**Background**

We supply joint modules to a large robot manufacturer, which reopens our prices every year. Its small arms need a strain wave reducer for the wrist joints: one sealed unit that gears a servo motor down and carries the next link on its own output bearing. We expect to buy 20,000 a year.

**Goals**

- Ratio 100:1, with 7.4 N m rated output from our 50 W motor (0.16 N m at 3,000 rpm).
- Survive 51 N m momentarily in a collision.
- Carry a 41 N m tilting moment and a 270 N side or end load.
- Backlash of 10 arcseconds at most.
- 10,000 hours at 3,000 rpm input and rated torque.
- No more than 46 mm long and 600 g.
- Price of 110 euros, with room for yearly reductions.

**Constraints**

- Fixed link: 56 H7 bore and a flat seat, with six M4 screws on a 65 mm circle.
- Motor adapter: 38 H6 bore and a flat face, relieved round the link's screw heads. Its six M4 screws share the 65 mm circle, midway between the link's.
- Motor shaft: 6 mm, 2 mm key, no shoulder, with a seal in the motor. Only some shafts have an M2.5 tapped end. Total runout to the adapter's bore is 0.01 mm, and the motor's bearings accept the reducer's thrust.
- Driven link: 11 mm spigot, six M4 screws on 23 mm and a 29 x 0.5 mm O-ring. It meets the reducer 27 mm ahead of the fixed link's seat.
- Grease stays inside in any attitude, from 0 to 40 °C.
- No cables pass through the joint.
- The maker should be a precision drive firm with turning, milling, gear cutting, broaching, grinding, heat treatment, moulding and clean assembly. It should have outside sources for castings, forgings, pressings, sintered parts, bearings, seals and plating.

The designer's answer:

## What the joint must survive

The 270 N side load produces 41 N m when it acts 41/0.27 = 152 mm from the bearing. That is the bearing's worst case.

At 3,000 rpm the flexible rim bends twice per input turn: 3,000 x 60 x 10,000 x 2 = 3.6 billion cycles. It must stay well below its fatigue limit.

Ten arcseconds at a tooth radius of 17.7 mm is 0.9 µm. No running clearance can be held that small, so the elastic rim must press the teeth into mesh. Cam, cup and ring have to be matched as a set.

## Layout inside a 56 mm bore

| Choice | Taken | Alternative and why it loses |
|---|---|---|
| Flexible gear | Cup, bolted inside its wall | A hat is bolted outside its 34.4 mm wall. Its flange, the bearing round it and the fixed screws would have to share the 10 mm or so left on each side. The driven link's bolts are on 23 mm anyway. |
| Output bearing | One row of crossed rollers | Two 7 mm ball bearings need 14 mm where 8.2 mm is used now. The unit would be 46.8 mm long, over the limit. |
| Ring gear | Cut in the housing | A separate ring adds a pilot, screws and a centring error. An aluminium housing with a steel ring would be lighter, but the 600 g limit doesn't require it. |
| Cam drive | One-piece cam, keyed to the shaft | An Oldham coupling tolerates more offset but adds parts, play and cost. The adapter's H6 bore makes it possible to do without it, but only once the cam's centring is cured, below. |

The unit is 41 mm long, with a 73 mm flange that takes the M4 heads on the 65 mm circle.

## Two hundred teeth in two hundred and two

The cup has 200 teeth and the fixed ring 202, so each input turn moves the cup back by two teeth: 200/2 = 100:1. Module 0.176 gives pitch diameters of 35.2 and 35.55 mm.

The cam stands 0.17 mm out at two lobes and as far in between them. At the balls the teeth overlap by 17.71 + 0.17 - 17.67 = 0.21 mm at the lobes. Between lobes they clear by about 0.13 mm, less toward the cup's floor.

The cup cones as it bends. Its tooth spaces therefore follow a 1,000 mm arc and lie 0.06 mm deeper at the mouth than at their inner end, so the whole face can bear. Straight 28° flanks meet flat and curve away near the tips. Peak pressure is estimated at 550 MPa at rated torque and 1,000 MPa at the momentary torque, still to be tested.

## A cup thin enough to bend, strong enough to twist

The wall is 0.2 mm and the diaphragm 0.25 mm. The weakest section in torsion is the diaphragm at 13 mm radius, where the boss fillet ends: 51,000/(2π x 13² x 0.25) = 192 MPa shear. Tempered 42CrMo4 yields at 650 MPa or more in tension, about 375 MPa in shear.

Under the tooth roots the rim is 0.45 mm thick at the balls. Bending there gives 210,000 x 0.223 x 3 x 0.17/17.2² = 81 MPa, before stress concentration. Radii of 1 to 1.5 mm join wall, diaphragm and boss.

## Holding the cup on a 17 mm screw circle, and the link on 23 mm

Six M4 screws at 5.1 kN and a friction of 0.15 hold 6 x 5,100 x 0.15 x 8.5 mm = 39 N m, which is too little. A diamond-coated shim with a friction of 0.4 raises this to 104 N m. The clamp ring's ground spigot centres cup and hub. Two dowels, pressed into the hub but loose in the cup, only set their angle.

The driven link's six M4 screws on 23 mm would hold only 6 x 5,100 x 0.15 x 11.5 = 53 N m on plain steel, hardly more than the momentary torque. A slip in a collision could work the screws loose and drop the link, so a diamond-coated shim lies under it too. That holds 6 x 5,100 x 0.4 x 11.5 = 141 N m. The hub's face stands back by the shim's 0.1 mm, so the link still seats 27 mm ahead of the fixed link's seat.

## Crossed rollers and their rings

Twenty-two 4 mm rollers lie on a 36 mm circle, alternately crossed. The moment loads the worst one with 41,000/(18 x 5.5 x 0.707) = 586 N, and the side load adds 69 N. On the hub's 2.66 mm contact line this gives about 2.2 GPa, against the usual static limit of 4 GPa for hardened bearing steel.

The hub is itself the inner race. The outer race is split at the rollers so that they can be loaded. Twelve M3 screws clamp it to the housing; the moment adds about 4 x 41/(12 x 0.049) = 280 N to the worst screw, against some 3 kN of preload.

## From motor shaft to wave

The ideal input torque is 7.4/100 = 0.074 N m. The motor gives 0.16 N m, so it copes down to 46% efficiency.

A 2 mm key drives the cam. Two M3 set screws hold it on a plain shaft against an estimated 75 N of thrust, which the motor's bearings take. Tightened to 0.7 N m, each presses with about 700/(0.2 x 3) = 1,170 N, and a friction of 0.15 makes that 175 N of hold. Where the shaft has a tapped end, a washer and screw also act as a depth stop.

## Pieces, and what their processes ask

| Piece | Material | Process and demand on shape |
|---|---|---|
| Circular spline | Ductile iron | Sand cast, machined, broached, pilots ground; the bore is open at both ends for the broach |
| Front and rear race | 100Cr6 | Forged rings, turned, hardened, ground; raceways open toward the split |
| Output hub | 100Cr6 | Forged, turned, raceway induction hardened, ground; relief at the groove's root |
| Flexspline | 42CrMo4 | Turned from bar, broached while thick, then bored thin; tooth roots stand above the wall |
| Clamp ring | C45 | Turned, drilled, spigot ground |
| Cam | C45 | Turned; bore and oval finished in one set-up |
| End washer | C45 | Turned from bar |
| Roller spacer | PA6 | Moulded; the hollows open to opposite mould halves |

At 20,000 units a year, broaching all the teeth of a gear together beats cutting them one space at a time.

We buy the rollers, flexible ball bearing, lip seal, O-rings, friction shims, screws, dowels and key.

## Keeping the grease in

A lip seal runs on the 31 mm hub. O-rings close the joints between the races, between race and housing, and at the motor adapter. The clamp ring shuts the centre bore; threadlocker seals its spigot and screws. The output face has a groove for the driven link's ring. It is 0.3 mm deep; with the 0.1 mm shim inside it, the 0.5 mm ring has 0.4 mm of room and is squeezed by 20%. The motor's own shaft seal closes the rear. No cable or hose enters the unit.

## Building and servicing

1. Press two dowels into the hub and two into the housing. Set hub and rear race in a nest and feed in rollers and spacers alternately.
2. Add the O-ring and front race. Two M2 screws from behind close the bearing, so preload and runout can be checked before anything else goes on.
3. Fit the seal, shim, cup, clamp ring and six M4 screws.
4. Grease the teeth, lay the O-ring round the housing's spigot and bring the cup into the ring gear squarely. Unbent, its tips stand 0.04 mm beyond the ring's, so the rim must give slightly. Tighten the twelve M3 screws. Lay the driven link's shim on the hub's clean, dry face; two dots of adhesive in the bore's chamfer keep it there until the link is on.
5. Lay the O-ring in the housing's motor face. Fix cam and flexible bearing on the motor shaft and enter them last, turning slowly.

The motor comes off with the cam, without opening the output bearing. Cup, cam and ring are replaced only as a set.

## Check against the brief

| Target | Verdict |
|---|---|
| 100:1 | Met |
| 7.4 N m from the 50 W motor | To be tested; about 0.11 N m input expected with losses |
| 51 N m momentary | To be tested; cup and its joint hold by calculation, teeth and thin-wall buckling are unproven |
| 41 N m, 270 N | Met statically, at about 2.2 GPa |
| 10 arcseconds | To be tested on every matched set |
| 10,000 hours | To be tested; the flexible bearing's life and the fatigue stress in the notched tooth roots have to be worked out first |
| 46 mm, 600 g | Met: 41 mm, 510 g |
| Interfaces | Sizes met; the cam's centring misses its limit in the worst case, below |
| Grease tightness, 0 to 40 °C | To be tested |
| 110 euros | Not costed, nor is the room for yearly reductions; both need quotes before release. Served by the combined ring and housing, combined hub and race, one-piece cam and broached teeth |

Weak spots, all still open. The cam's centring must be cured before release.

- The driven link's joint needs clean, dry faces on both sides of its shim, and the shim adds to the price. Its 141 N m of hold counts on 5.1 kN in each of the link's screws, so their class and torque, and the cleaning, must be agreed with the buyer.
- The cam may run 0.016 mm off the ring's axis, and the worst case misses that. A 38.016 mm adapter bore on our 37.995 mm pilot, plus shaft runout, uses 0.0155 mm. The pilot's h7 tolerance would allow 37.975 mm and so 0.01 mm more; its lower limit has to be raised to 37.995 mm. Even then the play of the cam's H7 bore adds up to 0.006 mm on a full 6 mm shaft, 0.0215 mm in all, so the cam's runout must be checked on the assembled motor. Before release, the cam also needs bores in graded sizes just under those of the measured shafts, so that it goes on warm and sits without play. The model doesn't have them: the buyer must first say what sizes its shafts have, and who measures them and pairs them with the units. Grading costs measuring and stock and keeps the offset to 0.0155 mm; how the cam's own runout can fit in the 0.0005 mm left has to be worked out too.
- The teeth are not hardened after cutting, and small steps left by the cup's broach must run in. Wear can open the backlash, so it must be measured after running in and through the life test.
- The robot's control must keep collisions below 51 N m; the buyer has yet to confirm that it can.

design.py (build123d, millimetres) builds the pieces and their assembly, and ends with product, the parts list, where each made piece names the folder of its shop programs. Its other words: bodies: what moves as one, the first standing still; joins: how the copies of a body hold; joints: a tree, each at 0 in the pose drawn; flexible: thin and springy; couples: gears, screws, belts and cables; order: each copy with the way it comes from, and how far; show: about six seconds of the product at work; stands: false if it is held, hung or bolted down; mounted: what a wall, door or bench holds; hosted: borne by the machine named in part_of; bends: pressed aside as the other moves; part_of: the larger machine; carries: the load of its use; yearly: how many are made in a year; spec: the ratings, loads, sizes and flows of such a product.

FILE: design.py
"""Cup-type strain wave reducer unit, size 14, 100:1, with a crossed roller output bearing."""

from math import asin, cos, degrees, pi, radians, sin, sqrt, tan

from build123d import *


# Stations along the axis, from the driven link's seat
COLLAR_Y = 1
SCREW_SEAT_Y = 4.5
SEAM_Y = 9.3
BORE_STEP_Y = 9.4
ROLLER_Y = 10.5
CUP_Y = 13.5
HOUSING_Y = 16.5
PILOT_Y = 23
FLANGE_Y = 27
BACK_Y = 34
RING_END_Y = 36
LENGTH = 41

EDGE = 0.3  # lead-in chamfer
SMALL_EDGE = 0.2
ROOT_R = 0.4  # at the shoulders of hardened pieces
PILOT_PLAY = 0.01  # comes off each locating spigot, all of which are ground
PILOT_UNDER = 0.005  # the two h7 pilots are ground so far under their size, true to the ring's teeth
DOWEL_PRESS, DOWEL_PLAY = 0.02, 0.1  # tight in its seat, loose in the piece that it clocks
DRILL_POINT = 140
REAM_STOCK, REAM_ROOM = 0.2, 0.6  # a dowel's seat is drilled so much smaller and deeper
PITCH = {2: 0.4, 2.5: 0.45, 3: 0.5, 4: 0.7}
CLEARANCE = {2: 2.2, 2.5: 2.9, 3: 3.4, 4: 4.5}
SCREW_HEAD = {2: (3.8, 1.5), 2.5: (4.5, 2), 3: (5.5, 2.5), 4: (7, 3)}  # ISO 4762: head diameter, key

# Gearing: each turn of the cam moves the cup back by two teeth
CUP_TEETH = 200
RING_TEETH = CUP_TEETH + 2
RATIO = CUP_TEETH / (CUP_TEETH - RING_TEETH)
MODULE = 0.176
WAVE = 0.17  # the cam stands out by this at the two lobes, and in by it between them; the rim follows it, less the bearing's play
CUP_PITCH_D, RING_PITCH_D = MODULE * CUP_TEETH, MODULE * RING_TEETH
ADDENDUM = 0.11  # at the lobes the teeth mesh 0.17 to 0.24 deep along their face; between them they pass 0.08 clear or more
CUP_TIP_D, RING_TIP_D = CUP_PITCH_D + 2 * ADDENDUM, RING_PITCH_D - 2 * ADDENDUM
# The straight parts of the flanks bear flat on each other: peaks of about 550 MPa at the rated torque, 1000 at the momentary
RING_FLANK_ANGLE = 28
CUP_FLANK_ANGLE = RING_FLANK_ANGLE + 180 / CUP_TEETH  # from the middle of a space, so that the tooth has the ring's angle
FLANK_KNEE, FLANK_R = 0.025, 0.7  # from this height over the pitch circle a flank curves away, which keeps the tips clear
FLANK_TOP = 0.19  # a space's outline ends this high over the pitch circle, beyond the tips
CUP_FOOT, RING_FOOT = 0.11, 0.15  # where the straight flank runs into the round root, under the pitch circle
SPACE_W = 0.271  # on both pitch circles, over the balls; it takes up the bearing's play, and cam, cup and ring are matched as a set for no backlash
TOOTH_WIDTH, TOOTH_BEVEL = 7, 0.5  # the teeth have their full height up to the bevel at the mouth
CROWN_R, CROWN_Z = 1000, 9  # the cup cones, so its spaces run along this arc, 0.06 deeper at the mouth, and the whole face bears

# Housing, whose far end is the circular spline
FLANGE_D = 73
FLANGE_PCD, FLANGE_HOLES, FLANGE_THREAD = 65, 6, 4
FLANGE_TAP_DEPTH = 6  # from the motor side
PILOT_D = 56  # h7, centres the unit in the robot's link
BODY_D = 55
MOTOR_PILOT_D = 38  # h7, for an H6 bore in the motor adapter, which keeps the shaft within 0.016 of the axis
CAVITY_D = 38
RING_WIDTH, RING_LEAD_IN = 8, 0.4
SPIGOT_D, SPIGOT_H = 41, 2
MOTOR_ORING = (49.5, 2)  # S50
MOTOR_GROOVE_D, MOTOR_GROOVE_W, MOTOR_GROOVE_DEPTH = 50.2, 2.7, 1.5  # 1.4% stretch, 25% squeeze
PILOT_Z, FLANGE_Z, BACK_Z, RING_END_Z = (y - HOUSING_Y for y in (PILOT_Y, FLANGE_Y, BACK_Y, RING_END_Y))
RING_Z = RING_END_Z - RING_WIDTH
AXIS_HEIGHT = FLANGE_D / 2

# Bearing screws: sixteen places, every fourth left out
SCREW_PCD, SCREW_PLACES = 49, 16
SCREW_ANGLES = [k * 360 / SCREW_PLACES for k in range(SCREW_PLACES) if k % 4 != 3]
SCREW_THREAD = 3
SCREW_LENGTH, SCREW_TAP_DEPTH, SCREW_DRILL_DEPTH = 18, 7, 8.5
RACE_DOWEL_ANGLES = [k * 360 / SCREW_PLACES for k in (3, 11)]  # they clock the output bearing
RACE_DOWEL_D, RACE_DOWEL_LENGTH, RACE_DOWEL_SEAT = 3, 10, 4.5

# Two screws from behind shut the output bearing as a preloaded unit, and clock its halves
RACE_SCREW_ANGLES = [k * 360 / SCREW_PLACES for k in (7, 15)]
RACE_THREAD, RACE_SCREW_LENGTH, RACE_TAP_DEPTH, RACE_DRILL_DEPTH = 2, 10, 3.4, 4
HEAD_POCKET_D, HEAD_POCKET = 4.2, 2.3  # in the housing, for their heads

# Crossed roller bearing
ROLLERS, ROLLER_PCD, ROLLER_D, ROLLER_LENGTH = 22, 36, 4, 3.9  # the rollers' diameter grade sets the preload
VEE = ROLLER_D / sqrt(2)  # from a roller's centre to the root of a 90 degree groove
INNER_LAND_D, OUTER_LAND_D = ROLLER_PCD - 1, ROLLER_PCD + 1
VEE_MOUTH = VEE - (ROLLER_PCD - INNER_LAND_D) / 2  # half a groove's width at the lands
RACE_GAP, RACE_ORING = 0.6, (42.5, 0.8)  # the gap between the outer raceways squeezes this O-ring by 25%
RACE_GAP_D = ROLLER_PCD + 2 * VEE - RACE_GAP
RACE_PILOT_D = 44
RELIEF_D, RELIEF_W = 29.8, 0.9
RELIEF_MOUTH_D = ROLLER_PCD - 2 * VEE + RELIEF_W
SPACER_W, SPACER_CORNER_R, SPACER_H = 3.7, 0.6, 2.2  # too thick to tip over in the grooves
SPACER_WEB, SPACER_HOLE_D, SPACER_SEAT_D = 0.65, 1.5, 4.2  # leaves 0.14 of play between two rollers
GATE_POCKET_W, GATE_POCKET = 1.8, 0.4  # in one edge of a spacer, so that the gate's stub stays clear of the raceways
FEED_SHIFT = 4  # degrees along the groove, which free a roller from a spacer's hollow

# Outer races
COLLAR_D = 42.5
SEAL_D = 40
SEAL_W = 5
FRONT_SEAT_Z, FRONT_SEAM_Z, FRONT_ROLLER_Z = (y - COLLAR_Y for y in (SCREW_SEAT_Y, SEAM_Y, ROLLER_Y))
FRONT_RACE_W = FRONT_ROLLER_Z - RACE_GAP / 2
REAR_ROLLER_Z, REAR_RACE_W = ROLLER_Y - SEAM_Y, HOUSING_Y - SEAM_Y
REAR_RECESS_Z = REAR_ROLLER_Z + RACE_GAP / 2
REAR_SOCKET_Z = REAR_RACE_W - SPIGOT_H - 0.3
BODY_ORING = (SPIGOT_D, 1)
BODY_GLAND_D, BODY_GLAND_DEPTH = 43.6, 0.8

# Output hub, which is the bearing's inner race
SHIM = 0.1  # under the cup, and under the driven link
HUB_D, HUB_W = 31, CUP_Y - SHIM
HUB_BORE = 11  # H7, centres the driven link
HUB_SHOULDER_Z = 7.2
OUTPUT_PCD, OUTPUT_HOLES, OUTPUT_THREAD = 23, 6, 4
OUTPUT_TAP_DEPTH, OUTPUT_DRILL_DEPTH = 8, 9.5
FACE_GROOVE_D, FACE_GROOVE_DEPTH = 28, 0.4  # from the link's seat on the shim; empty until the driven link goes on with its 29 x 0.5 O-ring
FACE_GROOVE_W = 1  # as wide as the smallest end mill
CUP_PCD, CUP_SCREWS, CUP_THREAD = 17, 6, 4
CUP_SCREW_LENGTH, CUP_TAP_DEPTH = 12, 7.5
# Six screws of 5.1 kN on a diamond-coated shim (friction 0.4 at least) hold 104 N m, twice the momentary torque
SHIM_BORE = HUB_BORE + 0.2
CUP_DOWEL_COUNT = 2  # they only clock shim, cup and clamp ring, which the spigot alone centres
CUP_DOWEL_D, CUP_DOWEL_LENGTH, CUP_DOWEL_SEAT = 2.5, 6, 2.5

# Flexspline and clamp ring
CUP_BORE, CUP_WALL, CUP_LENGTH = 34, 0.2, 21.5
CUP_D = CUP_BORE + 2 * CUP_WALL
BOSS_D, BOSS_H = 23, 2.4
DIAPHRAGM, CUP_CORNER_R, BOSS_FILLET_R = 0.25, 1, 1.5
TOOTH_Z = CUP_LENGTH - TOOTH_WIDTH
BEVEL_Z = CUP_LENGTH - TOOTH_BEVEL
TOOTH_RAMP, CUP_LEAD_IN = 1.5, 0.15
CLAMP_D, CLAMP_H = 27.5, 3.5
CLAMP_RELIEF, CLAMP_EDGE_R = 1, 1  # outside the boss its face falls away from the diaphragm
CLAMP_BORE, CLAMP_FLOOR_Z, CLAMP_POCKET = 8, 1, 1.4
CLAMP_Y = CUP_Y + BOSS_H
CLAMP_SPIGOT_H = CLAMP_Y - BORE_STEP_Y

# Wave generator of the one-piece type, without an Oldham coupling
CAM_D, CAM_PRESS = 25, 0.006  # the flexible bearing's bore, and the cam's mean oversize (k5): 50 MPa in the ring, whose balls stay free
BEARING_W, INNER_RING_W, RING_WALL = 6, 4.4, 1
BEARING_SETBACK = 1.5  # of the outer ring, from the circular spline's end face
BALLS, BALL_D = 23, 3
BALL_PCD = (CAM_D + CUP_BORE) / 2
BALL_Y = RING_END_Y - BEARING_SETBACK - BEARING_W / 2
CAGE_WALL, CAGE_BACK, CAGE_FINGER, CAGE_POCKET_D = 1.4, 2.6, 0.8, 3.1
LIP_D, LIP_H = 29, 0.8  # keeps the cage from walking off the balls
CAM_SHOULDER_D, CAM_SEAT_Z = 26.5, 1.6
CAM_W = CAM_SEAT_Z + INNER_RING_W
CAM_Y = BALL_Y - INNER_RING_W / 2 - CAM_SEAT_Z
CAM_LENGTH = LENGTH - CAM_Y
CAM_HUB_D = 14
CAM_RECESS_D, CAM_RECESS = 22, 0.5
SHAFT_D = 6  # H7, for the motor's shaft
KEY_W, KEY_LENGTH, KEYWAY_R, KEY_SEAT_R = 2, 6, 4, 1.8  # DIN 6885 key and keyway for a 6 mm shaft
SET_THREAD, SET_SCREW_LENGTH, SET_SCREW_Y = 3, 3, 38.5  # they hold the wave's thrust, 75 N either way, on a shaft without a shoulder
SET_SCREW_ANGLES, SET_SCREW_TIPS = (0, 90), (KEY_SEAT_R + KEY_W, SHAFT_D / 2)  # one bears on the key, one on the shaft
WASHER_D, WASHER_H, WASHER_SPIGOT_H, WASHER_PLAY = 10, 1.5, 1, 0.1
END_THREAD, END_SCREW_LENGTH = 2.5, 6  # about 3 mm go into the shaft's tapped end, short of its keyseat

# Ratings: N m at the output, and the side or end load in N that goes with the tilting moment
RATED_TORQUE, MOMENTARY_TORQUE, TILTING_MOMENT, BEARING_LOAD = 7.4, 51, 41, 270
MOTOR_TORQUE = 0.16  # the 50 W servo motor that the robot's builder adds

# Lip seal, a size made for such reducers
SEAL_SHEET, SEAL_CASE_BORE, SEAL_RUBBER = 0.4, 31.2, 0.6
SEAL_LIP_Z, SEAL_LIP_END_Z, SEAL_GRIP = 3.4, 4.3, 0.1
SEAL_SLEEVE_D, SEAL_SPRING_D = 33.2, 1
SEAL_PRESS = 0.08  # ISO 6194 oversize of a metal case


def spaced(count, offset=0.0):
    """Evenly spaced angles, begun so many steps on."""
    return [(k + offset) * 360 / count for k in range(count)]


BOLT_ANGLES, MOTOR_ANGLES = spaced(FLANGE_HOLES), spaced(FLANGE_HOLES, 0.5)
OUTPUT_ANGLES, CUP_ANGLES = spaced(OUTPUT_HOLES), spaced(CUP_SCREWS, 0.5)
CUP_DOWEL_ANGLES = spaced(CUP_DOWEL_COUNT)
RING_SPACE_ANGLES, CUP_SPACE_ANGLES = spaced(RING_TEETH), spaced(CUP_TEETH, 0.5)  # tooth faces space at both lobes


def on_circle(pcd, angles, z=0.0, front=False):
    """Places on a pitch circle; on a front face they look toward the output."""
    return [Rot(0, 0, a) * Pos(pcd / 2, 0, z) * Rot(180 * front, 0, 0) for a in angles]


def half_section(*corners):
    """The sketch of a turned piece, from its (diameter, z) corners."""
    with BuildSketch(Plane.XZ) as section:
        with BuildLine():
            Polyline([(d / 2, z) for d, z in corners], close=True)
        make_face()
    return section.sketch


def rims(builder, *corners):
    """The circular edges at these (diameter, z) corners."""
    circles = builder.edges().filter_by(GeomType.CIRCLE)
    return [e for e in circles for d, z in corners if abs(2 * e.radius - d) + (e.arc_center - (0, 0, z)).length < 0.001]


def drilled(d, depth):
    """The room of a blind hole with its drill point, from z = 0 down."""
    point = d / 2 / tan(radians(DRILL_POINT / 2))
    with BuildPart() as hole:
        revolve(half_section((0, 0), (d, 0), (d, -depth), (0, -depth - point)), Axis.Z)
    return hole.part


def oval(mean_d):
    """The half axes of a circle that the cam has bent; the lobes lie along x."""
    return mean_d / 2 + WAVE, mean_d / 2 - WAVE


def tooth_space(pitch_d, angle, foot_depth, way):
    """The outline of a tooth space on +x: convex flank, straight flank, round root. way: 1 for outer teeth, -1 for inner."""
    slope = radians(angle)
    pitch = Vector(pitch_d / 2, SPACE_W / 2)
    rise = Vector(way, tan(slope))
    foot, knee = pitch - rise * foot_depth, pitch + rise * FLANK_KNEE
    height = FLANK_TOP - FLANK_KNEE
    spread = FLANK_R * cos(slope) - sqrt(FLANK_R**2 - (height + FLANK_R * sin(slope)) ** 2)
    with BuildLine() as outline:
        TangentArc(knee, knee + (way * height, spread), tangent=rise)
        Line(knee, foot)
        mirror(about=Plane.XZ)
        TangentArc(foot, (foot.X, -foot.Y), tangent=-rise)
    return outline.wire()


def crown(z):
    """How much deeper the cup's tooth spaces lie at z than over the balls."""
    return ((z - CROWN_Z) ** 2 - (BALL_Y - CUP_Y - CROWN_Z) ** 2) / (2 * CROWN_R)


def cup_space(z):
    """The outline of one of the cup's tooth spaces at z."""
    return tooth_space(CUP_PITCH_D - 2 * crown(z), CUP_FLANK_ANGLE, CUP_FOOT, 1)


RING_SPACE = tooth_space(RING_PITCH_D, RING_FLANK_ANGLE, RING_FOOT, -1)


def space_sketch(outline, z=0.0):
    """A tooth space, closed across its mouth."""
    with BuildSketch(Plane.XY.offset(z)) as space:
        with BuildLine():
            add(outline)
            Line(outline @ 0, outline @ 1)
        make_face()
    return space.sketch


def crowned_space():
    """The room of one of the cup's tooth spaces, swept along the crown's arc until it is past the mouth."""
    axis = Axis((CUP_PITCH_D / 2 - CROWN_R, 0, CROWN_Z), (0, -1, 0))
    with BuildPart() as space:
        revolve(space_sketch(cup_space(CROWN_Z), CROWN_Z), axis, degrees(asin((CUP_LENGTH + EDGE - CROWN_Z) / CROWN_R)))
    return space.part


def radial(angle, r, z=0.0):
    """A place at this radius whose z points away from the axis."""
    return Rot(0, 0, angle) * Pos(r, 0, z) * Rot(0, 90, 0)


def make_circular_spline():
    """The flanged housing with the ring gear's teeth in its far end; z = 0 meets the rear race."""
    spigot_d, pilot_d, motor_pilot_d = SPIGOT_D - PILOT_PLAY, PILOT_D - PILOT_UNDER, MOTOR_PILOT_D - PILOT_UNDER
    with BuildPart() as housing:
        revolve(half_section(
            (CAVITY_D, -SPIGOT_H), (spigot_d, -SPIGOT_H), (spigot_d, 0), (BODY_D, 0), (BODY_D, PILOT_Z),
            (pilot_d, PILOT_Z), (pilot_d, FLANGE_Z), (FLANGE_D, FLANGE_Z), (FLANGE_D, BACK_Z),
            (motor_pilot_d, BACK_Z), (motor_pilot_d, RING_END_Z), (RING_TIP_D, RING_END_Z),
            (RING_TIP_D, RING_Z), (CAVITY_D, RING_Z)), Axis.Z)
        chamfer(rims(housing, (CAVITY_D, -SPIGOT_H), (spigot_d, -SPIGOT_H), (BODY_D, 0),
                     (FLANGE_D, FLANGE_Z), (FLANGE_D, BACK_Z), (motor_pilot_d, RING_END_Z)), EDGE)
        chamfer(rims(housing, (pilot_d, PILOT_Z)), SMALL_EDGE)
        chamfer(rims(housing, (RING_TIP_D, RING_Z), (RING_TIP_D, RING_END_Z)), RING_LEAD_IN)
        with BuildSketch(Plane.XY.offset(BACK_Z)):
            Circle(MOTOR_GROOVE_D / 2 + MOTOR_GROOVE_W)
            Circle(MOTOR_GROOVE_D / 2, mode=Mode.SUBTRACT)
        extrude(amount=-MOTOR_GROOVE_DEPTH, mode=Mode.SUBTRACT)
        with Locations(on_circle(FLANGE_PCD, BOLT_ANGLES, BACK_Z)):
            Hole(CLEARANCE[FLANGE_THREAD] / 2)
        with Locations(on_circle(FLANGE_PCD, MOTOR_ANGLES, BACK_Z)):
            CounterBoreHole((FLANGE_THREAD - PITCH[FLANGE_THREAD]) / 2, FLANGE_THREAD / 2, FLANGE_TAP_DEPTH)
        with Locations(on_circle(SCREW_PCD, SCREW_ANGLES, front=True)):
            add(drilled(SCREW_THREAD - PITCH[SCREW_THREAD], SCREW_DRILL_DEPTH), mode=Mode.SUBTRACT)
            Hole(SCREW_THREAD / 2, SCREW_TAP_DEPTH)
        with Locations(on_circle(SCREW_PCD, RACE_DOWEL_ANGLES, front=True)):
            add(drilled(RACE_DOWEL_D - REAM_STOCK, RACE_DOWEL_SEAT + REAM_ROOM), mode=Mode.SUBTRACT)
            CounterSinkHole((RACE_DOWEL_D - DOWEL_PRESS) / 2, RACE_DOWEL_D / 2 + EDGE, RACE_DOWEL_SEAT, 90)
        with Locations(on_circle(SCREW_PCD, RACE_SCREW_ANGLES, front=True)):
            add(drilled(HEAD_POCKET_D, HEAD_POCKET), mode=Mode.SUBTRACT)
        space = space_sketch(RING_SPACE)
        with BuildSketch(Plane.XY.offset(RING_Z)):
            with PolarLocations(0, RING_TEETH, RING_SPACE_ANGLES[0]):
                add(space)
        extrude(amount=RING_WIDTH, dir=(0, 0, 1), mode=Mode.SUBTRACT)
    return housing.part


def make_front_race():
    """The outer race's front half, with the collar that holds the seal; z = 0 is the collar's face."""
    pilot_d = RACE_PILOT_D - PILOT_PLAY
    with BuildPart() as race:
        revolve(half_section(
            (SEAL_D, 0), (COLLAR_D, 0), (COLLAR_D, FRONT_SEAT_Z), (BODY_D, FRONT_SEAT_Z), (BODY_D, FRONT_SEAM_Z),
            (pilot_d, FRONT_SEAM_Z), (pilot_d, FRONT_RACE_W), (RACE_GAP_D, FRONT_RACE_W),
            (OUTER_LAND_D, FRONT_ROLLER_Z - VEE_MOUTH), (OUTER_LAND_D, SEAL_W), (SEAL_D, SEAL_W)), Axis.Z)
        chamfer(rims(race, (COLLAR_D, 0), (BODY_D, FRONT_SEAT_Z), (BODY_D, FRONT_SEAM_Z)), EDGE)
        chamfer(rims(race, (SEAL_D, 0), (pilot_d, FRONT_RACE_W)), SMALL_EDGE)
        fillet(rims(race, (COLLAR_D, FRONT_SEAT_Z)), ROOT_R)
        with Locations(on_circle(SCREW_PCD, SCREW_ANGLES, FRONT_SEAM_Z)):
            Hole(CLEARANCE[SCREW_THREAD] / 2)
        with Locations(on_circle(SCREW_PCD, RACE_SCREW_ANGLES, FRONT_SEAM_Z)):
            CounterBoreHole((RACE_THREAD - PITCH[RACE_THREAD]) / 2, RACE_THREAD / 2, RACE_TAP_DEPTH, RACE_DRILL_DEPTH)
    return race.part


def make_rear_race():
    """The outer race's rear half, piloted to the front half and to the housing; z = 0 is the seam."""
    gland_z = REAR_RACE_W - BODY_GLAND_DEPTH
    with BuildPart() as race:
        revolve(half_section(
            (RACE_PILOT_D, 0), (BODY_D, 0), (BODY_D, REAR_RACE_W), (BODY_GLAND_D, REAR_RACE_W),
            (BODY_GLAND_D, gland_z), (SPIGOT_D, gland_z), (SPIGOT_D, REAR_SOCKET_Z), (OUTER_LAND_D, REAR_SOCKET_Z),
            (OUTER_LAND_D, REAR_ROLLER_Z + VEE_MOUTH), (RACE_GAP_D, REAR_RECESS_Z), (RACE_PILOT_D, REAR_RECESS_Z)), Axis.Z)
        chamfer(rims(race, (BODY_D, 0), (BODY_D, REAR_RACE_W), (OUTER_LAND_D, REAR_SOCKET_Z)), EDGE)
        chamfer(rims(race, (RACE_PILOT_D, 0), (SPIGOT_D, gland_z)), SMALL_EDGE)
        with Locations(on_circle(SCREW_PCD, SCREW_ANGLES, REAR_RACE_W)):
            Hole(CLEARANCE[SCREW_THREAD] / 2)
        with Locations(on_circle(SCREW_PCD, RACE_DOWEL_ANGLES, REAR_RACE_W)):
            Hole((RACE_DOWEL_D + DOWEL_PLAY) / 2)
        with Locations(on_circle(SCREW_PCD, RACE_SCREW_ANGLES, REAR_RACE_W)):
            Hole(CLEARANCE[RACE_THREAD] / 2)
    return race.part


def make_output_hub():
    """Output flange and inner race in one; z = 0 is the driven link's seat, a shim's thickness before the hub's face."""
    relief_front, relief_back = ROLLER_Y - RELIEF_W / 2, ROLLER_Y + RELIEF_W / 2
    with BuildPart() as hub:
        revolve(half_section(
            (HUB_BORE, SHIM), (HUB_D, SHIM), (HUB_D, HUB_SHOULDER_Z), (INNER_LAND_D, HUB_SHOULDER_Z),
            (INNER_LAND_D, ROLLER_Y - VEE_MOUTH), (RELIEF_MOUTH_D, relief_front), (RELIEF_D, relief_front),
            (RELIEF_D, relief_back), (RELIEF_MOUTH_D, relief_back), (INNER_LAND_D, ROLLER_Y + VEE_MOUTH),
            (INNER_LAND_D, HUB_W), (HUB_BORE, HUB_W)), Axis.Z)
        chamfer(rims(hub, (HUB_BORE, SHIM), (HUB_BORE, HUB_W)), EDGE)
        chamfer(rims(hub, (HUB_D, SHIM), (INNER_LAND_D, HUB_SHOULDER_Z), (INNER_LAND_D, HUB_W)), SMALL_EDGE)
        fillet(rims(hub, (HUB_D, HUB_SHOULDER_Z)), ROOT_R)
        with BuildSketch():
            Circle(FACE_GROOVE_D / 2 + FACE_GROOVE_W)
            Circle(FACE_GROOVE_D / 2, mode=Mode.SUBTRACT)
        extrude(amount=FACE_GROOVE_DEPTH, mode=Mode.SUBTRACT)
        with Locations(on_circle(OUTPUT_PCD, OUTPUT_ANGLES, front=True)):
            add(drilled(OUTPUT_THREAD - PITCH[OUTPUT_THREAD], OUTPUT_DRILL_DEPTH), mode=Mode.SUBTRACT)
            Hole(OUTPUT_THREAD / 2, OUTPUT_TAP_DEPTH)
        with Locations(on_circle(CUP_PCD, CUP_ANGLES, HUB_W)):
            CounterBoreHole((CUP_THREAD - PITCH[CUP_THREAD]) / 2, CUP_THREAD / 2, CUP_TAP_DEPTH)
        with Locations(on_circle(CUP_PCD, CUP_DOWEL_ANGLES, HUB_W)):
            add(drilled(CUP_DOWEL_D - REAM_STOCK, CUP_DOWEL_SEAT + REAM_ROOM), mode=Mode.SUBTRACT)
            CounterSinkHole((CUP_DOWEL_D - DOWEL_PRESS) / 2, CUP_DOWEL_D / 2 + EDGE, CUP_DOWEL_SEAT, 90)
    return hub.part


def make_friction_shim():
    """A steel foil with diamond grit in a nickel coat, which bites into hub and cup; z = 0 lies on the hub."""
    with BuildPart() as shim:
        with BuildSketch():
            Circle(BOSS_D / 2)
            Circle(SHIM_BORE / 2, mode=Mode.SUBTRACT)
        extrude(amount=SHIM)
        with Locations(on_circle(CUP_PCD, CUP_ANGLES, SHIM)):
            Hole(CLEARANCE[CUP_THREAD] / 2)
        with Locations(on_circle(CUP_PCD, CUP_DOWEL_ANGLES, SHIM)):
            Hole((CUP_DOWEL_D + DOWEL_PLAY) / 2)
    return shim.part


def make_link_shim():
    """The same foil between hub and driven link, inside the O-ring's groove; z = 0 is the link's seat."""
    with BuildPart() as shim:
        with BuildSketch():
            Circle(FACE_GROOVE_D / 2)
            Circle(SHIM_BORE / 2, mode=Mode.SUBTRACT)
        extrude(amount=SHIM)
        with Locations(on_circle(OUTPUT_PCD, OUTPUT_ANGLES, SHIM)):
            Hole(CLEARANCE[OUTPUT_THREAD] / 2)
    return shim.part


def make_flexspline():
    """The toothed cup; z = 0 meets the hub.

    It is drawn unsprung: the wave generator's two lobes stand WAVE into its rim, and bend the teeth so far into the ring."""
    diaphragm_z = BOSS_H - DIAPHRAGM
    with BuildPart() as cup:
        revolve(half_section(
            (HUB_BORE, 0), (BOSS_D, 0), (BOSS_D, diaphragm_z), (CUP_D, diaphragm_z), (CUP_D, TOOTH_Z - TOOTH_RAMP),
            (CUP_TIP_D, TOOTH_Z), (CUP_TIP_D, BEVEL_Z), (CUP_TIP_D - 2 * SMALL_EDGE, CUP_LENGTH),
            (CUP_BORE, CUP_LENGTH), (CUP_BORE, BOSS_H), (HUB_BORE, BOSS_H)), Axis.Z)
        fillet(rims(cup, (BOSS_D, diaphragm_z)), BOSS_FILLET_R)
        fillet(rims(cup, (CUP_BORE, BOSS_H)), CUP_CORNER_R)
        fillet(rims(cup, (CUP_D, diaphragm_z)), CUP_CORNER_R + CUP_WALL)
        chamfer(rims(cup, (HUB_BORE, BOSS_H)), EDGE)
        chamfer(rims(cup, (CUP_BORE, CUP_LENGTH)), CUP_LEAD_IN)
        with Locations(on_circle(CUP_PCD, CUP_ANGLES, BOSS_H)):
            Hole(CLEARANCE[CUP_THREAD] / 2)
        with Locations(on_circle(CUP_PCD, CUP_DOWEL_ANGLES, front=True)):
            CounterSinkHole((CUP_DOWEL_D + DOWEL_PLAY) / 2, CUP_DOWEL_D / 2 + EDGE, BOSS_H, 90)
        with PolarLocations(0, CUP_TEETH, CUP_SPACE_ANGLES[0]):
            add(crowned_space(), mode=Mode.SUBTRACT)
    return cup.part


def make_clamp_ring():
    """Presses the cup's boss onto the hub, centres both, keeps the dowels in and shuts the centre bore; z = 0 lies on the boss."""
    spigot_d = HUB_BORE - PILOT_PLAY
    with BuildPart() as ring:
        revolve(half_section(
            (0, -CLAMP_SPIGOT_H), (spigot_d, -CLAMP_SPIGOT_H), (spigot_d, 0), (BOSS_D, 0),
            (CLAMP_D, CLAMP_RELIEF), (CLAMP_D, CLAMP_H), (0, CLAMP_H)), Axis.Z)
        with Locations(Location((0, 0, -CLAMP_SPIGOT_H), (180, 0, 0))):
            add(drilled(CLAMP_BORE, CLAMP_SPIGOT_H + CLAMP_FLOOR_Z), mode=Mode.SUBTRACT)
        fillet(rims(ring, (BOSS_D, 0)), CLAMP_EDGE_R)
        chamfer(rims(ring, (CLAMP_BORE, -CLAMP_SPIGOT_H), (spigot_d, -CLAMP_SPIGOT_H)), EDGE)
        with Locations(on_circle(CUP_PCD, CUP_ANGLES, CLAMP_H)):
            Hole(CLEARANCE[CUP_THREAD] / 2)
        with Locations(on_circle(CUP_PCD, CUP_DOWEL_ANGLES, front=True)):
            add(drilled(CUP_DOWEL_D + DOWEL_PLAY, CLAMP_POCKET), mode=Mode.SUBTRACT)
    return ring.part


def make_cam():
    """The one-piece oval cam with its keyed hub; z = 0 is the face inside the cup."""
    with BuildPart() as cam:
        with BuildSketch(Plane.XY.offset(CAM_SEAT_Z)):
            Ellipse(*oval(CAM_D + CAM_PRESS))
        extrude(amount=INNER_RING_W)
        chamfer(cam.edges().sort_by(Axis.Z)[-1], EDGE)
        revolve(half_section(
            (0, CAM_RECESS), (CAM_RECESS_D, CAM_RECESS), (CAM_RECESS_D, 0), (LIP_D, 0), (LIP_D, LIP_H),
            (CAM_SHOULDER_D, LIP_H), (CAM_SHOULDER_D, CAM_SEAT_Z), (CAM_HUB_D, CAM_SEAT_Z),
            (CAM_HUB_D, CAM_LENGTH), (0, CAM_LENGTH)), Axis.Z)
        Hole(SHAFT_D / 2)
        chamfer(rims(cam, (SHAFT_D, CAM_RECESS), (SHAFT_D, CAM_LENGTH), (CAM_HUB_D, CAM_LENGTH)), EDGE)
        with BuildSketch():
            Rectangle(KEYWAY_R, KEY_W, align=(Align.MIN, Align.CENTER))
        extrude(amount=CAM_LENGTH, mode=Mode.SUBTRACT)
        with Locations([radial(a, CAM_HUB_D / 2, SET_SCREW_Y - CAM_Y) for a in SET_SCREW_ANGLES]):
            Hole(SET_THREAD / 2, (CAM_HUB_D - SHAFT_D) / 2 + PITCH[SET_THREAD])
    return cam.part


def make_end_washer():
    """Stops the cam at its depth on the motor's shaft, and is left off a shaft without a tapped end; z = 0 lies on the cam."""
    spigot_d, bore = SHAFT_D - WASHER_PLAY, CLEARANCE[END_THREAD]
    with BuildPart() as washer:
        revolve(half_section(
            (bore, -WASHER_H), (WASHER_D, -WASHER_H), (WASHER_D, 0), (spigot_d, 0),
            (spigot_d, WASHER_SPIGOT_H), (bore, WASHER_SPIGOT_H)), Axis.Z)
        chamfer(rims(washer, (spigot_d, WASHER_SPIGOT_H)), EDGE)
    return washer.part


def make_roller_spacer():
    """A square pad that fills the grooves, with a hollow for a roller in each face, the two crossed, and a grease hole."""
    seat_z = (SPACER_WEB + SPACER_SEAT_D) / 2
    with BuildPart() as spacer:
        with BuildSketch():
            RectangleRounded(SPACER_W, SPACER_W, SPACER_CORNER_R)
        extrude(amount=SPACER_H / 2, both=True)
        with Locations(Location((0, 0, seat_z), (90, 0, 0)), Location((0, 0, -seat_z), (0, 90, 0))):
            Cylinder(SPACER_SEAT_D / 2, ROLLER_D, mode=Mode.SUBTRACT)
        Hole(SPACER_HOLE_D / 2)
        with Locations((SPACER_W / 2, 0, 0)):
            Box(2 * GATE_POCKET, GATE_POCKET_W, SPACER_H, mode=Mode.SUBTRACT)
    return spacer.part


def make_roller():
    with BuildPart() as roller:
        Cylinder(ROLLER_D / 2, ROLLER_LENGTH)
        chamfer(roller.edges().filter_by(GeomType.CIRCLE), SMALL_EDGE)
    return roller.part


def bearing_ring(bore, width):
    """A ring of the flexible bearing as the cam bends it, with its ball track."""
    with BuildPart() as ring:
        with BuildSketch():
            Ellipse(*oval(bore + 2 * RING_WALL))
            Ellipse(*oval(bore), mode=Mode.SUBTRACT)
        extrude(amount=width / 2, both=True)
        chamfer(ring.edges().filter_by(GeomType.ELLIPSE), SMALL_EDGE)
        with BuildSketch(Plane.XZ):
            with Locations((oval(BALL_PCD)[0], 0)):
                Circle(BALL_D / 2 + 0.01)
        sweep(path=Edge.make_ellipse(*oval(BALL_PCD)), is_frenet=True, mode=Mode.SUBTRACT)
    return ring.part


def make_bearing_inner_ring():
    return bearing_ring(CAM_D, INNER_RING_W)


def make_bearing_outer_ring():
    return bearing_ring(CUP_BORE - 2 * RING_WALL, BEARING_W)


def make_bearing_ball():
    with BuildPart() as ball:
        Sphere(BALL_D / 2)
    return ball.part


def make_bearing_cage():
    """A crown that snaps over the balls; its pockets let them move in and out with the wave."""
    inside, outside = BALL_PCD - CAGE_WALL, BALL_PCD + CAGE_WALL
    with BuildPart() as cage:
        revolve(half_section((inside, -CAGE_BACK), (outside, -CAGE_BACK), (outside, CAGE_FINGER), (inside, CAGE_FINGER)), Axis.Z)
        with PolarLocations(BALL_PCD / 2, BALLS):
            Cylinder(CAGE_POCKET_D / 2, BALL_D, rotation=(0, 90, 0), mode=Mode.SUBTRACT)
    return cage.part


def make_seal_case():
    inside, outside = SEAL_D - 2 * SEAL_SHEET, SEAL_D + SEAL_PRESS
    with BuildPart() as case:
        revolve(half_section(
            (SEAL_CASE_BORE, 0), (outside, 0), (outside, SEAL_W), (inside, SEAL_W),
            (inside, SEAL_SHEET), (SEAL_CASE_BORE, SEAL_SHEET)), Axis.Z)
        fillet(rims(case, (outside, 0)), SEAL_SHEET)
        chamfer(rims(case, (outside, SEAL_W)), SMALL_EDGE)
    return case.part


def make_seal_lip():
    """The rubber bonded into the case; its edge is drawn a little into the hub that it presses on."""
    outside, back_z = SEAL_D - 2 * SEAL_SHEET, SEAL_SHEET + SEAL_RUBBER
    neck_d = SEAL_SLEEVE_D - 2 * SEAL_RUBBER
    with BuildPart() as lip:
        revolve(half_section(
            (SEAL_CASE_BORE, SEAL_SHEET), (outside, SEAL_SHEET), (outside, back_z), (SEAL_SLEEVE_D, back_z),
            (SEAL_SLEEVE_D, SEAL_LIP_END_Z), (neck_d, SEAL_LIP_END_Z), (HUB_D - 2 * SEAL_GRIP, SEAL_LIP_Z),
            (neck_d, SEAL_LIP_Z / 2)), Axis.Z)
        add(make_seal_spring(), mode=Mode.SUBTRACT)
    return lip.part


def make_seal_spring():
    with BuildPart() as spring:
        with Locations((0, 0, SEAL_LIP_Z)):
            Torus(SEAL_SLEEVE_D / 2 + SEAL_SPRING_D / 4, SEAL_SPRING_D / 2)
    return spring.part


def make_o_ring(bore, cord):
    with BuildPart() as ring:
        Torus((bore + cord) / 2, cord / 2)
    return ring.part


def make_key():
    """DIN 6885 A, along z; x = 0 lies on the floor of the shaft's keyseat."""
    with BuildPart() as key:
        with BuildSketch(Plane.YZ):
            SlotOverall(KEY_LENGTH, KEY_W, rotation=90)
        extrude(amount=KEY_W)
    return key.part


def make_dowel(d, length):
    with BuildPart() as dowel:
        Cylinder(d / 2, length, align=(Align.CENTER, Align.CENTER, Align.MIN))
        chamfer(dowel.edges().filter_by(GeomType.CIRCLE), d / 10)
    return dowel.part


def make_screw(d, length):
    """ISO 4762 socket head cap screw."""
    head_d, key = SCREW_HEAD[d]
    with BuildPart() as screw:
        revolve(half_section((0, -length), (d, -length), (d, 0), (head_d, 0), (head_d, d), (0, d)), Axis.Z)
        chamfer(rims(screw, (d, -length)), 0.12 * d)
        fillet(rims(screw, (head_d, d)), d / 10)
        with BuildSketch(Plane.XY.offset(d)):
            RegularPolygon(key / 2, 6, major_radius=False)
        extrude(amount=-0.55 * d, mode=Mode.SUBTRACT)
        with Locations((0, 0, d)):
            add(drilled(0.96 * key, 0.55 * d), mode=Mode.SUBTRACT)
    return screw.part


def make_set_screw(d, length):
    """ISO 4026 set screw; z = 0 is its top face."""
    with BuildPart() as screw:
        Cylinder(d / 2, length, align=(Align.CENTER, Align.CENTER, Align.MAX))
        chamfer(rims(screw, (d, -length)), 0.12 * d)
        with BuildSketch():
            RegularPolygon(d / 4, 6, major_radius=False)
        extrude(amount=-0.4 * length, mode=Mode.SUBTRACT)
    return screw.part


def station(y):
    """A place on the axis: the piece's z points to the motor, its x straight up."""
    return Plane((0, y, AXIS_HEIGHT), x_dir=(0, 0, 1), z_dir=(0, 1, 0)).location


def direction(place, axis):
    """Where an axis of a placed piece points in the product."""
    return list((place * Pos(axis)).position - place.position)

# Each roller lies square to its neighbours; a spacer lies midway on the chord between two
ROLLER_PLACES = [station(ROLLER_Y) * place * Rot(0, 135 if k % 2 else 45, 0)
                 for k, place in enumerate(on_circle(ROLLER_PCD, spaced(ROLLERS)))]
SPACER_SPOTS = [station(ROLLER_Y) * place for place in on_circle(ROLLER_PCD * cos(pi / ROLLERS), spaced(ROLLERS, 0.5))]
SPACER_PLACES = [spot * Rot(0, 135 if k % 2 else 45, 0) * Rot(90, 0, 0) for k, spot in enumerate(SPACER_SPOTS)]
BALL_PLACES = [station(BALL_Y) * Rot(0, 0, a) * Pos(BALL_PCD / 2 + WAVE * cos(radians(2 * a)), 0, 0) for a in spaced(BALLS)]
SET_SCREW_PLACES = [station(SET_SCREW_Y) * radial(a, tip + SET_SCREW_LENGTH) for a, tip in zip(SET_SCREW_ANGLES, SET_SCREW_TIPS)]

if __name__ == "__main__":
    roller, spacer, ball = make_roller(), make_roller_spacer(), make_bearing_ball()
    bearing_screw, cup_screw = make_screw(SCREW_THREAD, SCREW_LENGTH), make_screw(CUP_THREAD, CUP_SCREW_LENGTH)
    race_screw, set_screw = make_screw(RACE_THREAD, RACE_SCREW_LENGTH), make_set_screw(SET_THREAD, SET_SCREW_LENGTH)
    race_dowel, cup_dowel = make_dowel(RACE_DOWEL_D, RACE_DOWEL_LENGTH), make_dowel(CUP_DOWEL_D, CUP_DOWEL_LENGTH)
    assembly = Compound(children=[
        station(HOUSING_Y) * make_circular_spline(),  # Circular spline-1
        station(SEAM_Y) * make_rear_race(),  # Rear race-1
        station(COLLAR_Y) * make_front_race(),  # Front race-1
        *[station(SCREW_SEAT_Y) * place * bearing_screw for place in on_circle(SCREW_PCD, SCREW_ANGLES, front=True)],  # Bearing screw
        *[station(HOUSING_Y + RACE_DOWEL_SEAT) * place * race_dowel for place in on_circle(SCREW_PCD, RACE_DOWEL_ANGLES, front=True)],  # Race dowel
        *[station(HOUSING_Y) * place * race_screw for place in on_circle(SCREW_PCD, RACE_SCREW_ANGLES)],  # Race screw
        station(ROLLER_Y) * make_o_ring(*RACE_ORING),  # Race O-ring-1
        station(HOUSING_Y - BODY_GLAND_DEPTH / 2) * make_o_ring(*BODY_ORING),  # Body O-ring-1
        station(BACK_Y - MOTOR_GROOVE_DEPTH + MOTOR_ORING[1] / 2) * make_o_ring(*MOTOR_ORING),  # Flange O-ring-1
        station(COLLAR_Y) * make_seal_case(),  # Seal case-1
        station(COLLAR_Y) * make_seal_lip(),  # Seal lip-1
        station(COLLAR_Y) * make_seal_spring(),  # Seal spring-1
        *[place * roller for place in ROLLER_PLACES],  # Roller
        *[place * spacer for place in SPACER_PLACES],  # Roller spacer
        station(0) * make_output_hub(),  # Output hub-1
        station(0) * make_link_shim(),  # Link shim-1
        station(HUB_W) * make_friction_shim(),  # Friction shim-1
        station(CUP_Y) * make_flexspline(),  # Flexspline-1
        station(CLAMP_Y) * make_clamp_ring(),  # Clamp ring-1
        *[station(CLAMP_Y + CLAMP_H) * place * cup_screw for place in on_circle(CUP_PCD, CUP_ANGLES)],  # Cup screw
        *[station(HUB_W - CUP_DOWEL_SEAT) * place * cup_dowel for place in on_circle(CUP_PCD, CUP_DOWEL_ANGLES)],  # Cup dowel
        station(CAM_Y) * make_cam(),  # Wave generator cam-1
        station(BALL_Y) * make_bearing_inner_ring(),  # Bearing inner ring-1
        station(BALL_Y) * make_bearing_outer_ring(),  # Bearing outer ring-1
        station(BALL_Y) * make_bearing_cage(),  # Bearing cage-1
        *[place * ball for place in BALL_PLACES],  # Bearing ball
        station(LENGTH - EDGE - KEY_LENGTH / 2) * Pos(KEY_SEAT_R, 0, 0) * make_key(),  # Key-1
        *[place * set_screw for place in SET_SCREW_PLACES],  # Set screw
        station(CAM_Y + CAM_RECESS) * make_end_washer(),  # End washer-1
        station(CAM_Y + CAM_RECESS - WASHER_H) * Rot(180, 0, 0) * make_screw(END_THREAD, END_SCREW_LENGTH),  # End screw-1
    ])


def copies(name, count):
    return [f"{name}-{k + 1}" for k in range(count)]


def fed(name, spot, shift):
    """The step that drops a roller or spacer into the open groove, so many degrees round from its place, and pushes it there."""
    way_in = direction(station(0) * Rot(0, 0, spot + shift), (sqrt(0.5), 0, -sqrt(0.5)))
    turn = {"turn": {"at": [0, ROLLER_Y, AXIS_HEIGHT], "axis": REAR, "angle": shift}} if shift else {}
    return {"put": [name], "from": way_in, "travel": 12, **turn}


def bearing_filling():
    """Rollers and spacers in turn, each pushed up to the one before; the last roller slides in endwise and closes the ring."""
    rollers = list(zip(copies("Roller", ROLLERS), spaced(ROLLERS)))
    spacers = list(zip(copies("Roller spacer", ROLLERS), spaced(ROLLERS, 0.5)))
    row = [piece for pair in zip(rollers[:-1], spacers[:-1]) for piece in pair]
    return [fed(*row[0], 0), *[fed(*piece, FEED_SHIFT) for piece in row[1:]], fed(*spacers[-1], -FEED_SHIFT), fed(*rollers[-1], 0)]


FRONT, REAR = [0, -1, 0], [0, 1, 0]
STEEL = "polished steel"  # steel and iron left bright from the finish cut or the wheel, and oiled
SEAL = f"rotary shaft seal {HUB_D} x {SEAL_D} x {SEAL_W}, NBR lip, steel case, garter spring"
BEARING = f"flexible ball bearing {CAM_D} x {CUP_BORE} x {BEARING_W} for a size 14 wave generator, radial clearance 0.010 to 0.020"
SEAL_PARTS = ["Seal case-1", "Seal lip-1", "Seal spring-1"]
BEARING_PARTS = ["Bearing inner ring-1", "Bearing outer ring-1", "Bearing cage-1", *copies("Bearing ball", BALLS)]
CUP_DOWELS, RACE_DOWELS = copies("Cup dowel", len(CUP_DOWEL_ANGLES)), copies("Race dowel", len(RACE_DOWEL_ANGLES))
SET_SCREWS = copies("Set screw", len(SET_SCREW_ANGLES))

product = {
    "name": "Cup-type strain wave reducer, size 14, 100:1",
    "yearly": 20000,
    "pieces": {
        "Circular spline": {"folder": "circular_spline", "material": "ductile iron", "finish": STEEL},  # pearlitic, EN-GJS-700-2
        "Front race": {"folder": "front_race", "material": "bearing steel 100Cr6", "finish": STEEL},
        "Rear race": {"folder": "rear_race", "material": "bearing steel 100Cr6", "finish": STEEL},
        "Output hub": {"folder": "output_hub", "material": "bearing steel 100Cr6", "finish": STEEL},
        "Flexspline": {"folder": "flexspline", "material": "alloy steel 42CrMo4", "finish": STEEL, "flexible": True},
        "Clamp ring": {"folder": "clamp_ring", "material": "steel C45", "finish": STEEL},
        "Wave generator cam": {"folder": "cam", "material": "steel C45", "finish": STEEL},
        "End washer": {"folder": "end_washer", "material": "steel C45", "finish": STEEL},
        "Roller spacer": {"folder": "roller_spacer", "material": "PA6", "finish": "green plastic"},
        "Roller": {"bought": f"cylindrical bearing roller {ROLLER_D} x {ROLLER_LENGTH}, 62 HRC, ground", "material": "bearing steel 100Cr6", "finish": STEEL, "grams": 0.38},
        "Bearing inner ring": {"bought": BEARING, "material": "bearing steel 100Cr6", "finish": STEEL, "grams": 2.6},
        "Bearing outer ring": {"bought": BEARING, "material": "bearing steel 100Cr6", "finish": STEEL, "grams": 4.6},
        "Bearing ball": {"bought": BEARING, "material": "bearing steel 100Cr6", "finish": STEEL, "grams": 0.11},
        "Bearing cage": {"bought": BEARING, "material": "PA6-GF30", "finish": "black plastic", "grams": 0.3},
        "Seal case": {"bought": SEAL, "material": "steel DC01", "finish": STEEL, "grams": 3.2},
        "Seal lip": {"bought": SEAL, "material": "rubber NBR", "finish": "black rubber", "grams": 0.7},
        "Seal spring": {"bought": SEAL, "material": "spring steel", "finish": STEEL, "grams": 0.3},
        "Friction shim": {"bought": f"diamond-coated friction shim {SHIM_BORE} x {BOSS_D} x {SHIM} for a size 14 flexspline", "material": "spring steel", "finish": "nickel", "grams": 0.17},
        "Link shim": {"bought": f"diamond-coated friction shim {SHIM_BORE} x {FACE_GROOVE_D} x {SHIM} with six holes on {OUTPUT_PCD}", "material": "spring steel", "finish": "nickel", "grams": 0.33},
        "Race O-ring": {"bought": "ORING {}x{}".format(*RACE_ORING), "material": "rubber NBR"},
        "Body O-ring": {"bought": "ORING {}x{}".format(*BODY_ORING), "material": "rubber NBR"},
        "Flange O-ring": {"bought": "ORING {}x{}".format(*MOTOR_ORING), "material": "rubber NBR"},
        "Bearing screw": {"bought": f"ISO4762 M{SCREW_THREAD}x{SCREW_LENGTH}", "finish": STEEL},  # class 12.9, 2 N m, threadlocker
        "Race screw": {"bought": f"ISO4762 M{RACE_THREAD}x{RACE_SCREW_LENGTH}"},  # class 12.9, 0.5 N m
        "Cup screw": {"bought": f"ISO4762 M{CUP_THREAD}x{CUP_SCREW_LENGTH}"},  # class 12.9, 4.6 N m; threadlocker seals them and the spigot
        "Set screw": {"bought": f"ISO4026 M{SET_THREAD}x{SET_SCREW_LENGTH}"},  # 0.7 N m, threadlocker
        "End screw": {"bought": f"ISO4762 M{END_THREAD}x{END_SCREW_LENGTH}", "hosted": True},  # into the motor's shaft, threadlocker
        "Race dowel": {"bought": f"ISO2338 {RACE_DOWEL_D}x{RACE_DOWEL_LENGTH}"},
        "Cup dowel": {"bought": f"hardened dowel pin ISO 8734 {CUP_DOWEL_D} x {CUP_DOWEL_LENGTH}", "material": "bearing steel 100Cr6", "finish": STEEL, "grams": 0.23},
        "Key": {"bought": f"parallel key DIN 6885 A {KEY_W} x {KEY_W} x {KEY_LENGTH}", "material": "steel C45", "finish": STEEL, "grams": 0.17},
    },
    "bodies": {
        "housing": ["Circular spline-1"],
        "output": ["Output hub-1", "Link shim-1", "Friction shim-1", "Flexspline-1", "Clamp ring-1", *copies("Cup screw", CUP_SCREWS), *CUP_DOWELS],
        "wave generator": ["Wave generator cam-1", *BEARING_PARTS, "Key-1", *SET_SCREWS, "End washer-1", "End screw-1"],
    },
    "joins": [
        ["Seal case-1", "Front race-1", "press"],
        ["Flange O-ring-1", "Circular spline-1", "press"],  # stretched onto the inner wall of its groove
        ["Bearing inner ring-1", "Wave generator cam-1", "press"],
        ["Key-1", "Wave generator cam-1", "glue"],  # it lies in the motor shaft's keyseat, with retaining compound
        ["Link shim-1", "Output hub-1", "glue"],  # two dots in the bore's chamfer, until the driven link clamps it
        *[[dowel, "Circular spline-1", "press"] for dowel in RACE_DOWELS],
        *[[dowel, "Output hub-1", "press"] for dowel in CUP_DOWELS],
    ],
    "joints": [
        {"name": "input", "type": "hinge", "on": "housing", "moves": "wave generator", "at": [0, BALL_Y, AXIS_HEIGHT], "axis": REAR, "hosted": True},
        {"name": "output", "type": "hinge", "on": "housing", "moves": "output", "at": [0, ROLLER_Y, AXIS_HEIGHT], "axis": REAR},
    ],
    # Motor shaft, key, cam, flexible bearing, the cup's teeth in the fixed ring, cup, friction shim, hub; all run in grease.
    # Motor, brake, encoders, boards and cables are the robot builder's: a bare reducer has no drive.
    "couples": [{"follows": "output", "drive": "input", "ratio": 1 / RATIO, "between": ["Flexspline-1", "Bearing outer ring-1"]}],
    "bends": [["Flexspline-1", "Bearing outer ring-1"]],
    "order": [
        {"put": ["Circular spline-1"]},
        {"put": RACE_DOWELS, "from": FRONT, "travel": 20},
        {"put": ["Body O-ring-1"], "from": FRONT, "travel": 20},
        {"group": "output bearing", "steps": [
            {"put": ["Output hub-1"]},
            {"put": CUP_DOWELS, "from": REAR, "travel": 10},
            # Hub and rear race lie in a stepped nest, output face up, and form the trough that takes the rollers
            {"put": ["Rear race-1"], "from": REAR, "travel": 15},
            *bearing_filling(),
            {"put": ["Race O-ring-1"], "from": FRONT, "travel": 15},
            {"put": ["Front race-1"], "from": FRONT, "travel": 15},
            # These shut the bearing, whose preload and runout are checked before seal and cup go on
            {"put": copies("Race screw", len(RACE_SCREW_ANGLES)), "from": REAR, "travel": 15},
            {"put": SEAL_PARTS, "from": FRONT, "travel": 10},
            {"put": ["Friction shim-1"], "from": REAR, "travel": 10},
            {"put": ["Flexspline-1"], "from": REAR, "travel": 10},
            {"put": ["Clamp ring-1"], "from": REAR, "travel": 30},
            {"put": copies("Cup screw", CUP_SCREWS), "from": REAR, "travel": 30},
        ]},
        {"put": ["@output bearing"], "from": FRONT, "travel": 35},
        {"put": copies("Bearing screw", len(SCREW_ANGLES)), "from": FRONT, "travel": 25},
        {"put": ["Link shim-1"], "from": FRONT, "travel": 10},
        # The robot's builder lays the key in the motor's shaft, pushes the cam on and screws it fast; the shaft is left out
        {"group": "wave generator", "steps": [
            {"put": ["Wave generator cam-1"]},
            {"put": BEARING_PARTS, "from": REAR, "travel": 15},
            {"put": ["Key-1"], "from": REAR, "travel": 15},
            {"put": ["End washer-1"], "from": FRONT, "travel": 5},
            {"put": ["End screw-1"], "from": FRONT, "travel": 10},
            *[{"put": [name], "from": direction(place, (0, 0, 1)), "travel": 6} for name, place in zip(SET_SCREWS, SET_SCREW_PLACES)],
        ]},
        {"put": ["@wave generator"], "from": REAR, "travel": 20},
        {"put": ["Flange O-ring-1"], "from": REAR, "travel": 10},
    ],
    "show": [
        {"move": {"input": 720}, "seconds": 1.5},
        {"move": {"input": 18000}, "seconds": 3, "steady": True},
        {"move": {"input": 9000}, "seconds": 1.5},
    ],
    "stands": False,
    "mounted": ["Circular spline-1"],
    "part_of": "robot joint with its servo motor",
    "carries": [{"on": ["Output hub-1"], "newtons": BEARING_LOAD}],
    "spec": {
        "size": [FLANGE_D, LENGTH, FLANGE_D],
        "grams": 510,
        "mates": [["Circular spline-1", f"PCD {FLANGE_PCD}"], ["Output hub-1", f"PCD {OUTPUT_PCD}"]],
        "work": [{"drive": "input", "by": "motor", "out": "output", "travel": 360 / abs(RATIO),
                  "newtons": 1000 * RATED_TORQUE, "rated": 1000 * MOTOR_TORQUE}],
        "loads": [
            {"joint": "output", "newton_metres": MOMENTARY_TORQUE},
            {"on": "Output hub-1", "newtons": BEARING_LOAD, "way": REAR, "at": [0, 0, AXIS_HEIGHT]},
            {"on": "Output hub-1", "newtons": BEARING_LOAD, "way": [0, 0, -1],
             "at": [0, ROLLER_Y - 1000 * TILTING_MOMENT / BEARING_LOAD, AXIS_HEIGHT]},
        ],
    },
}
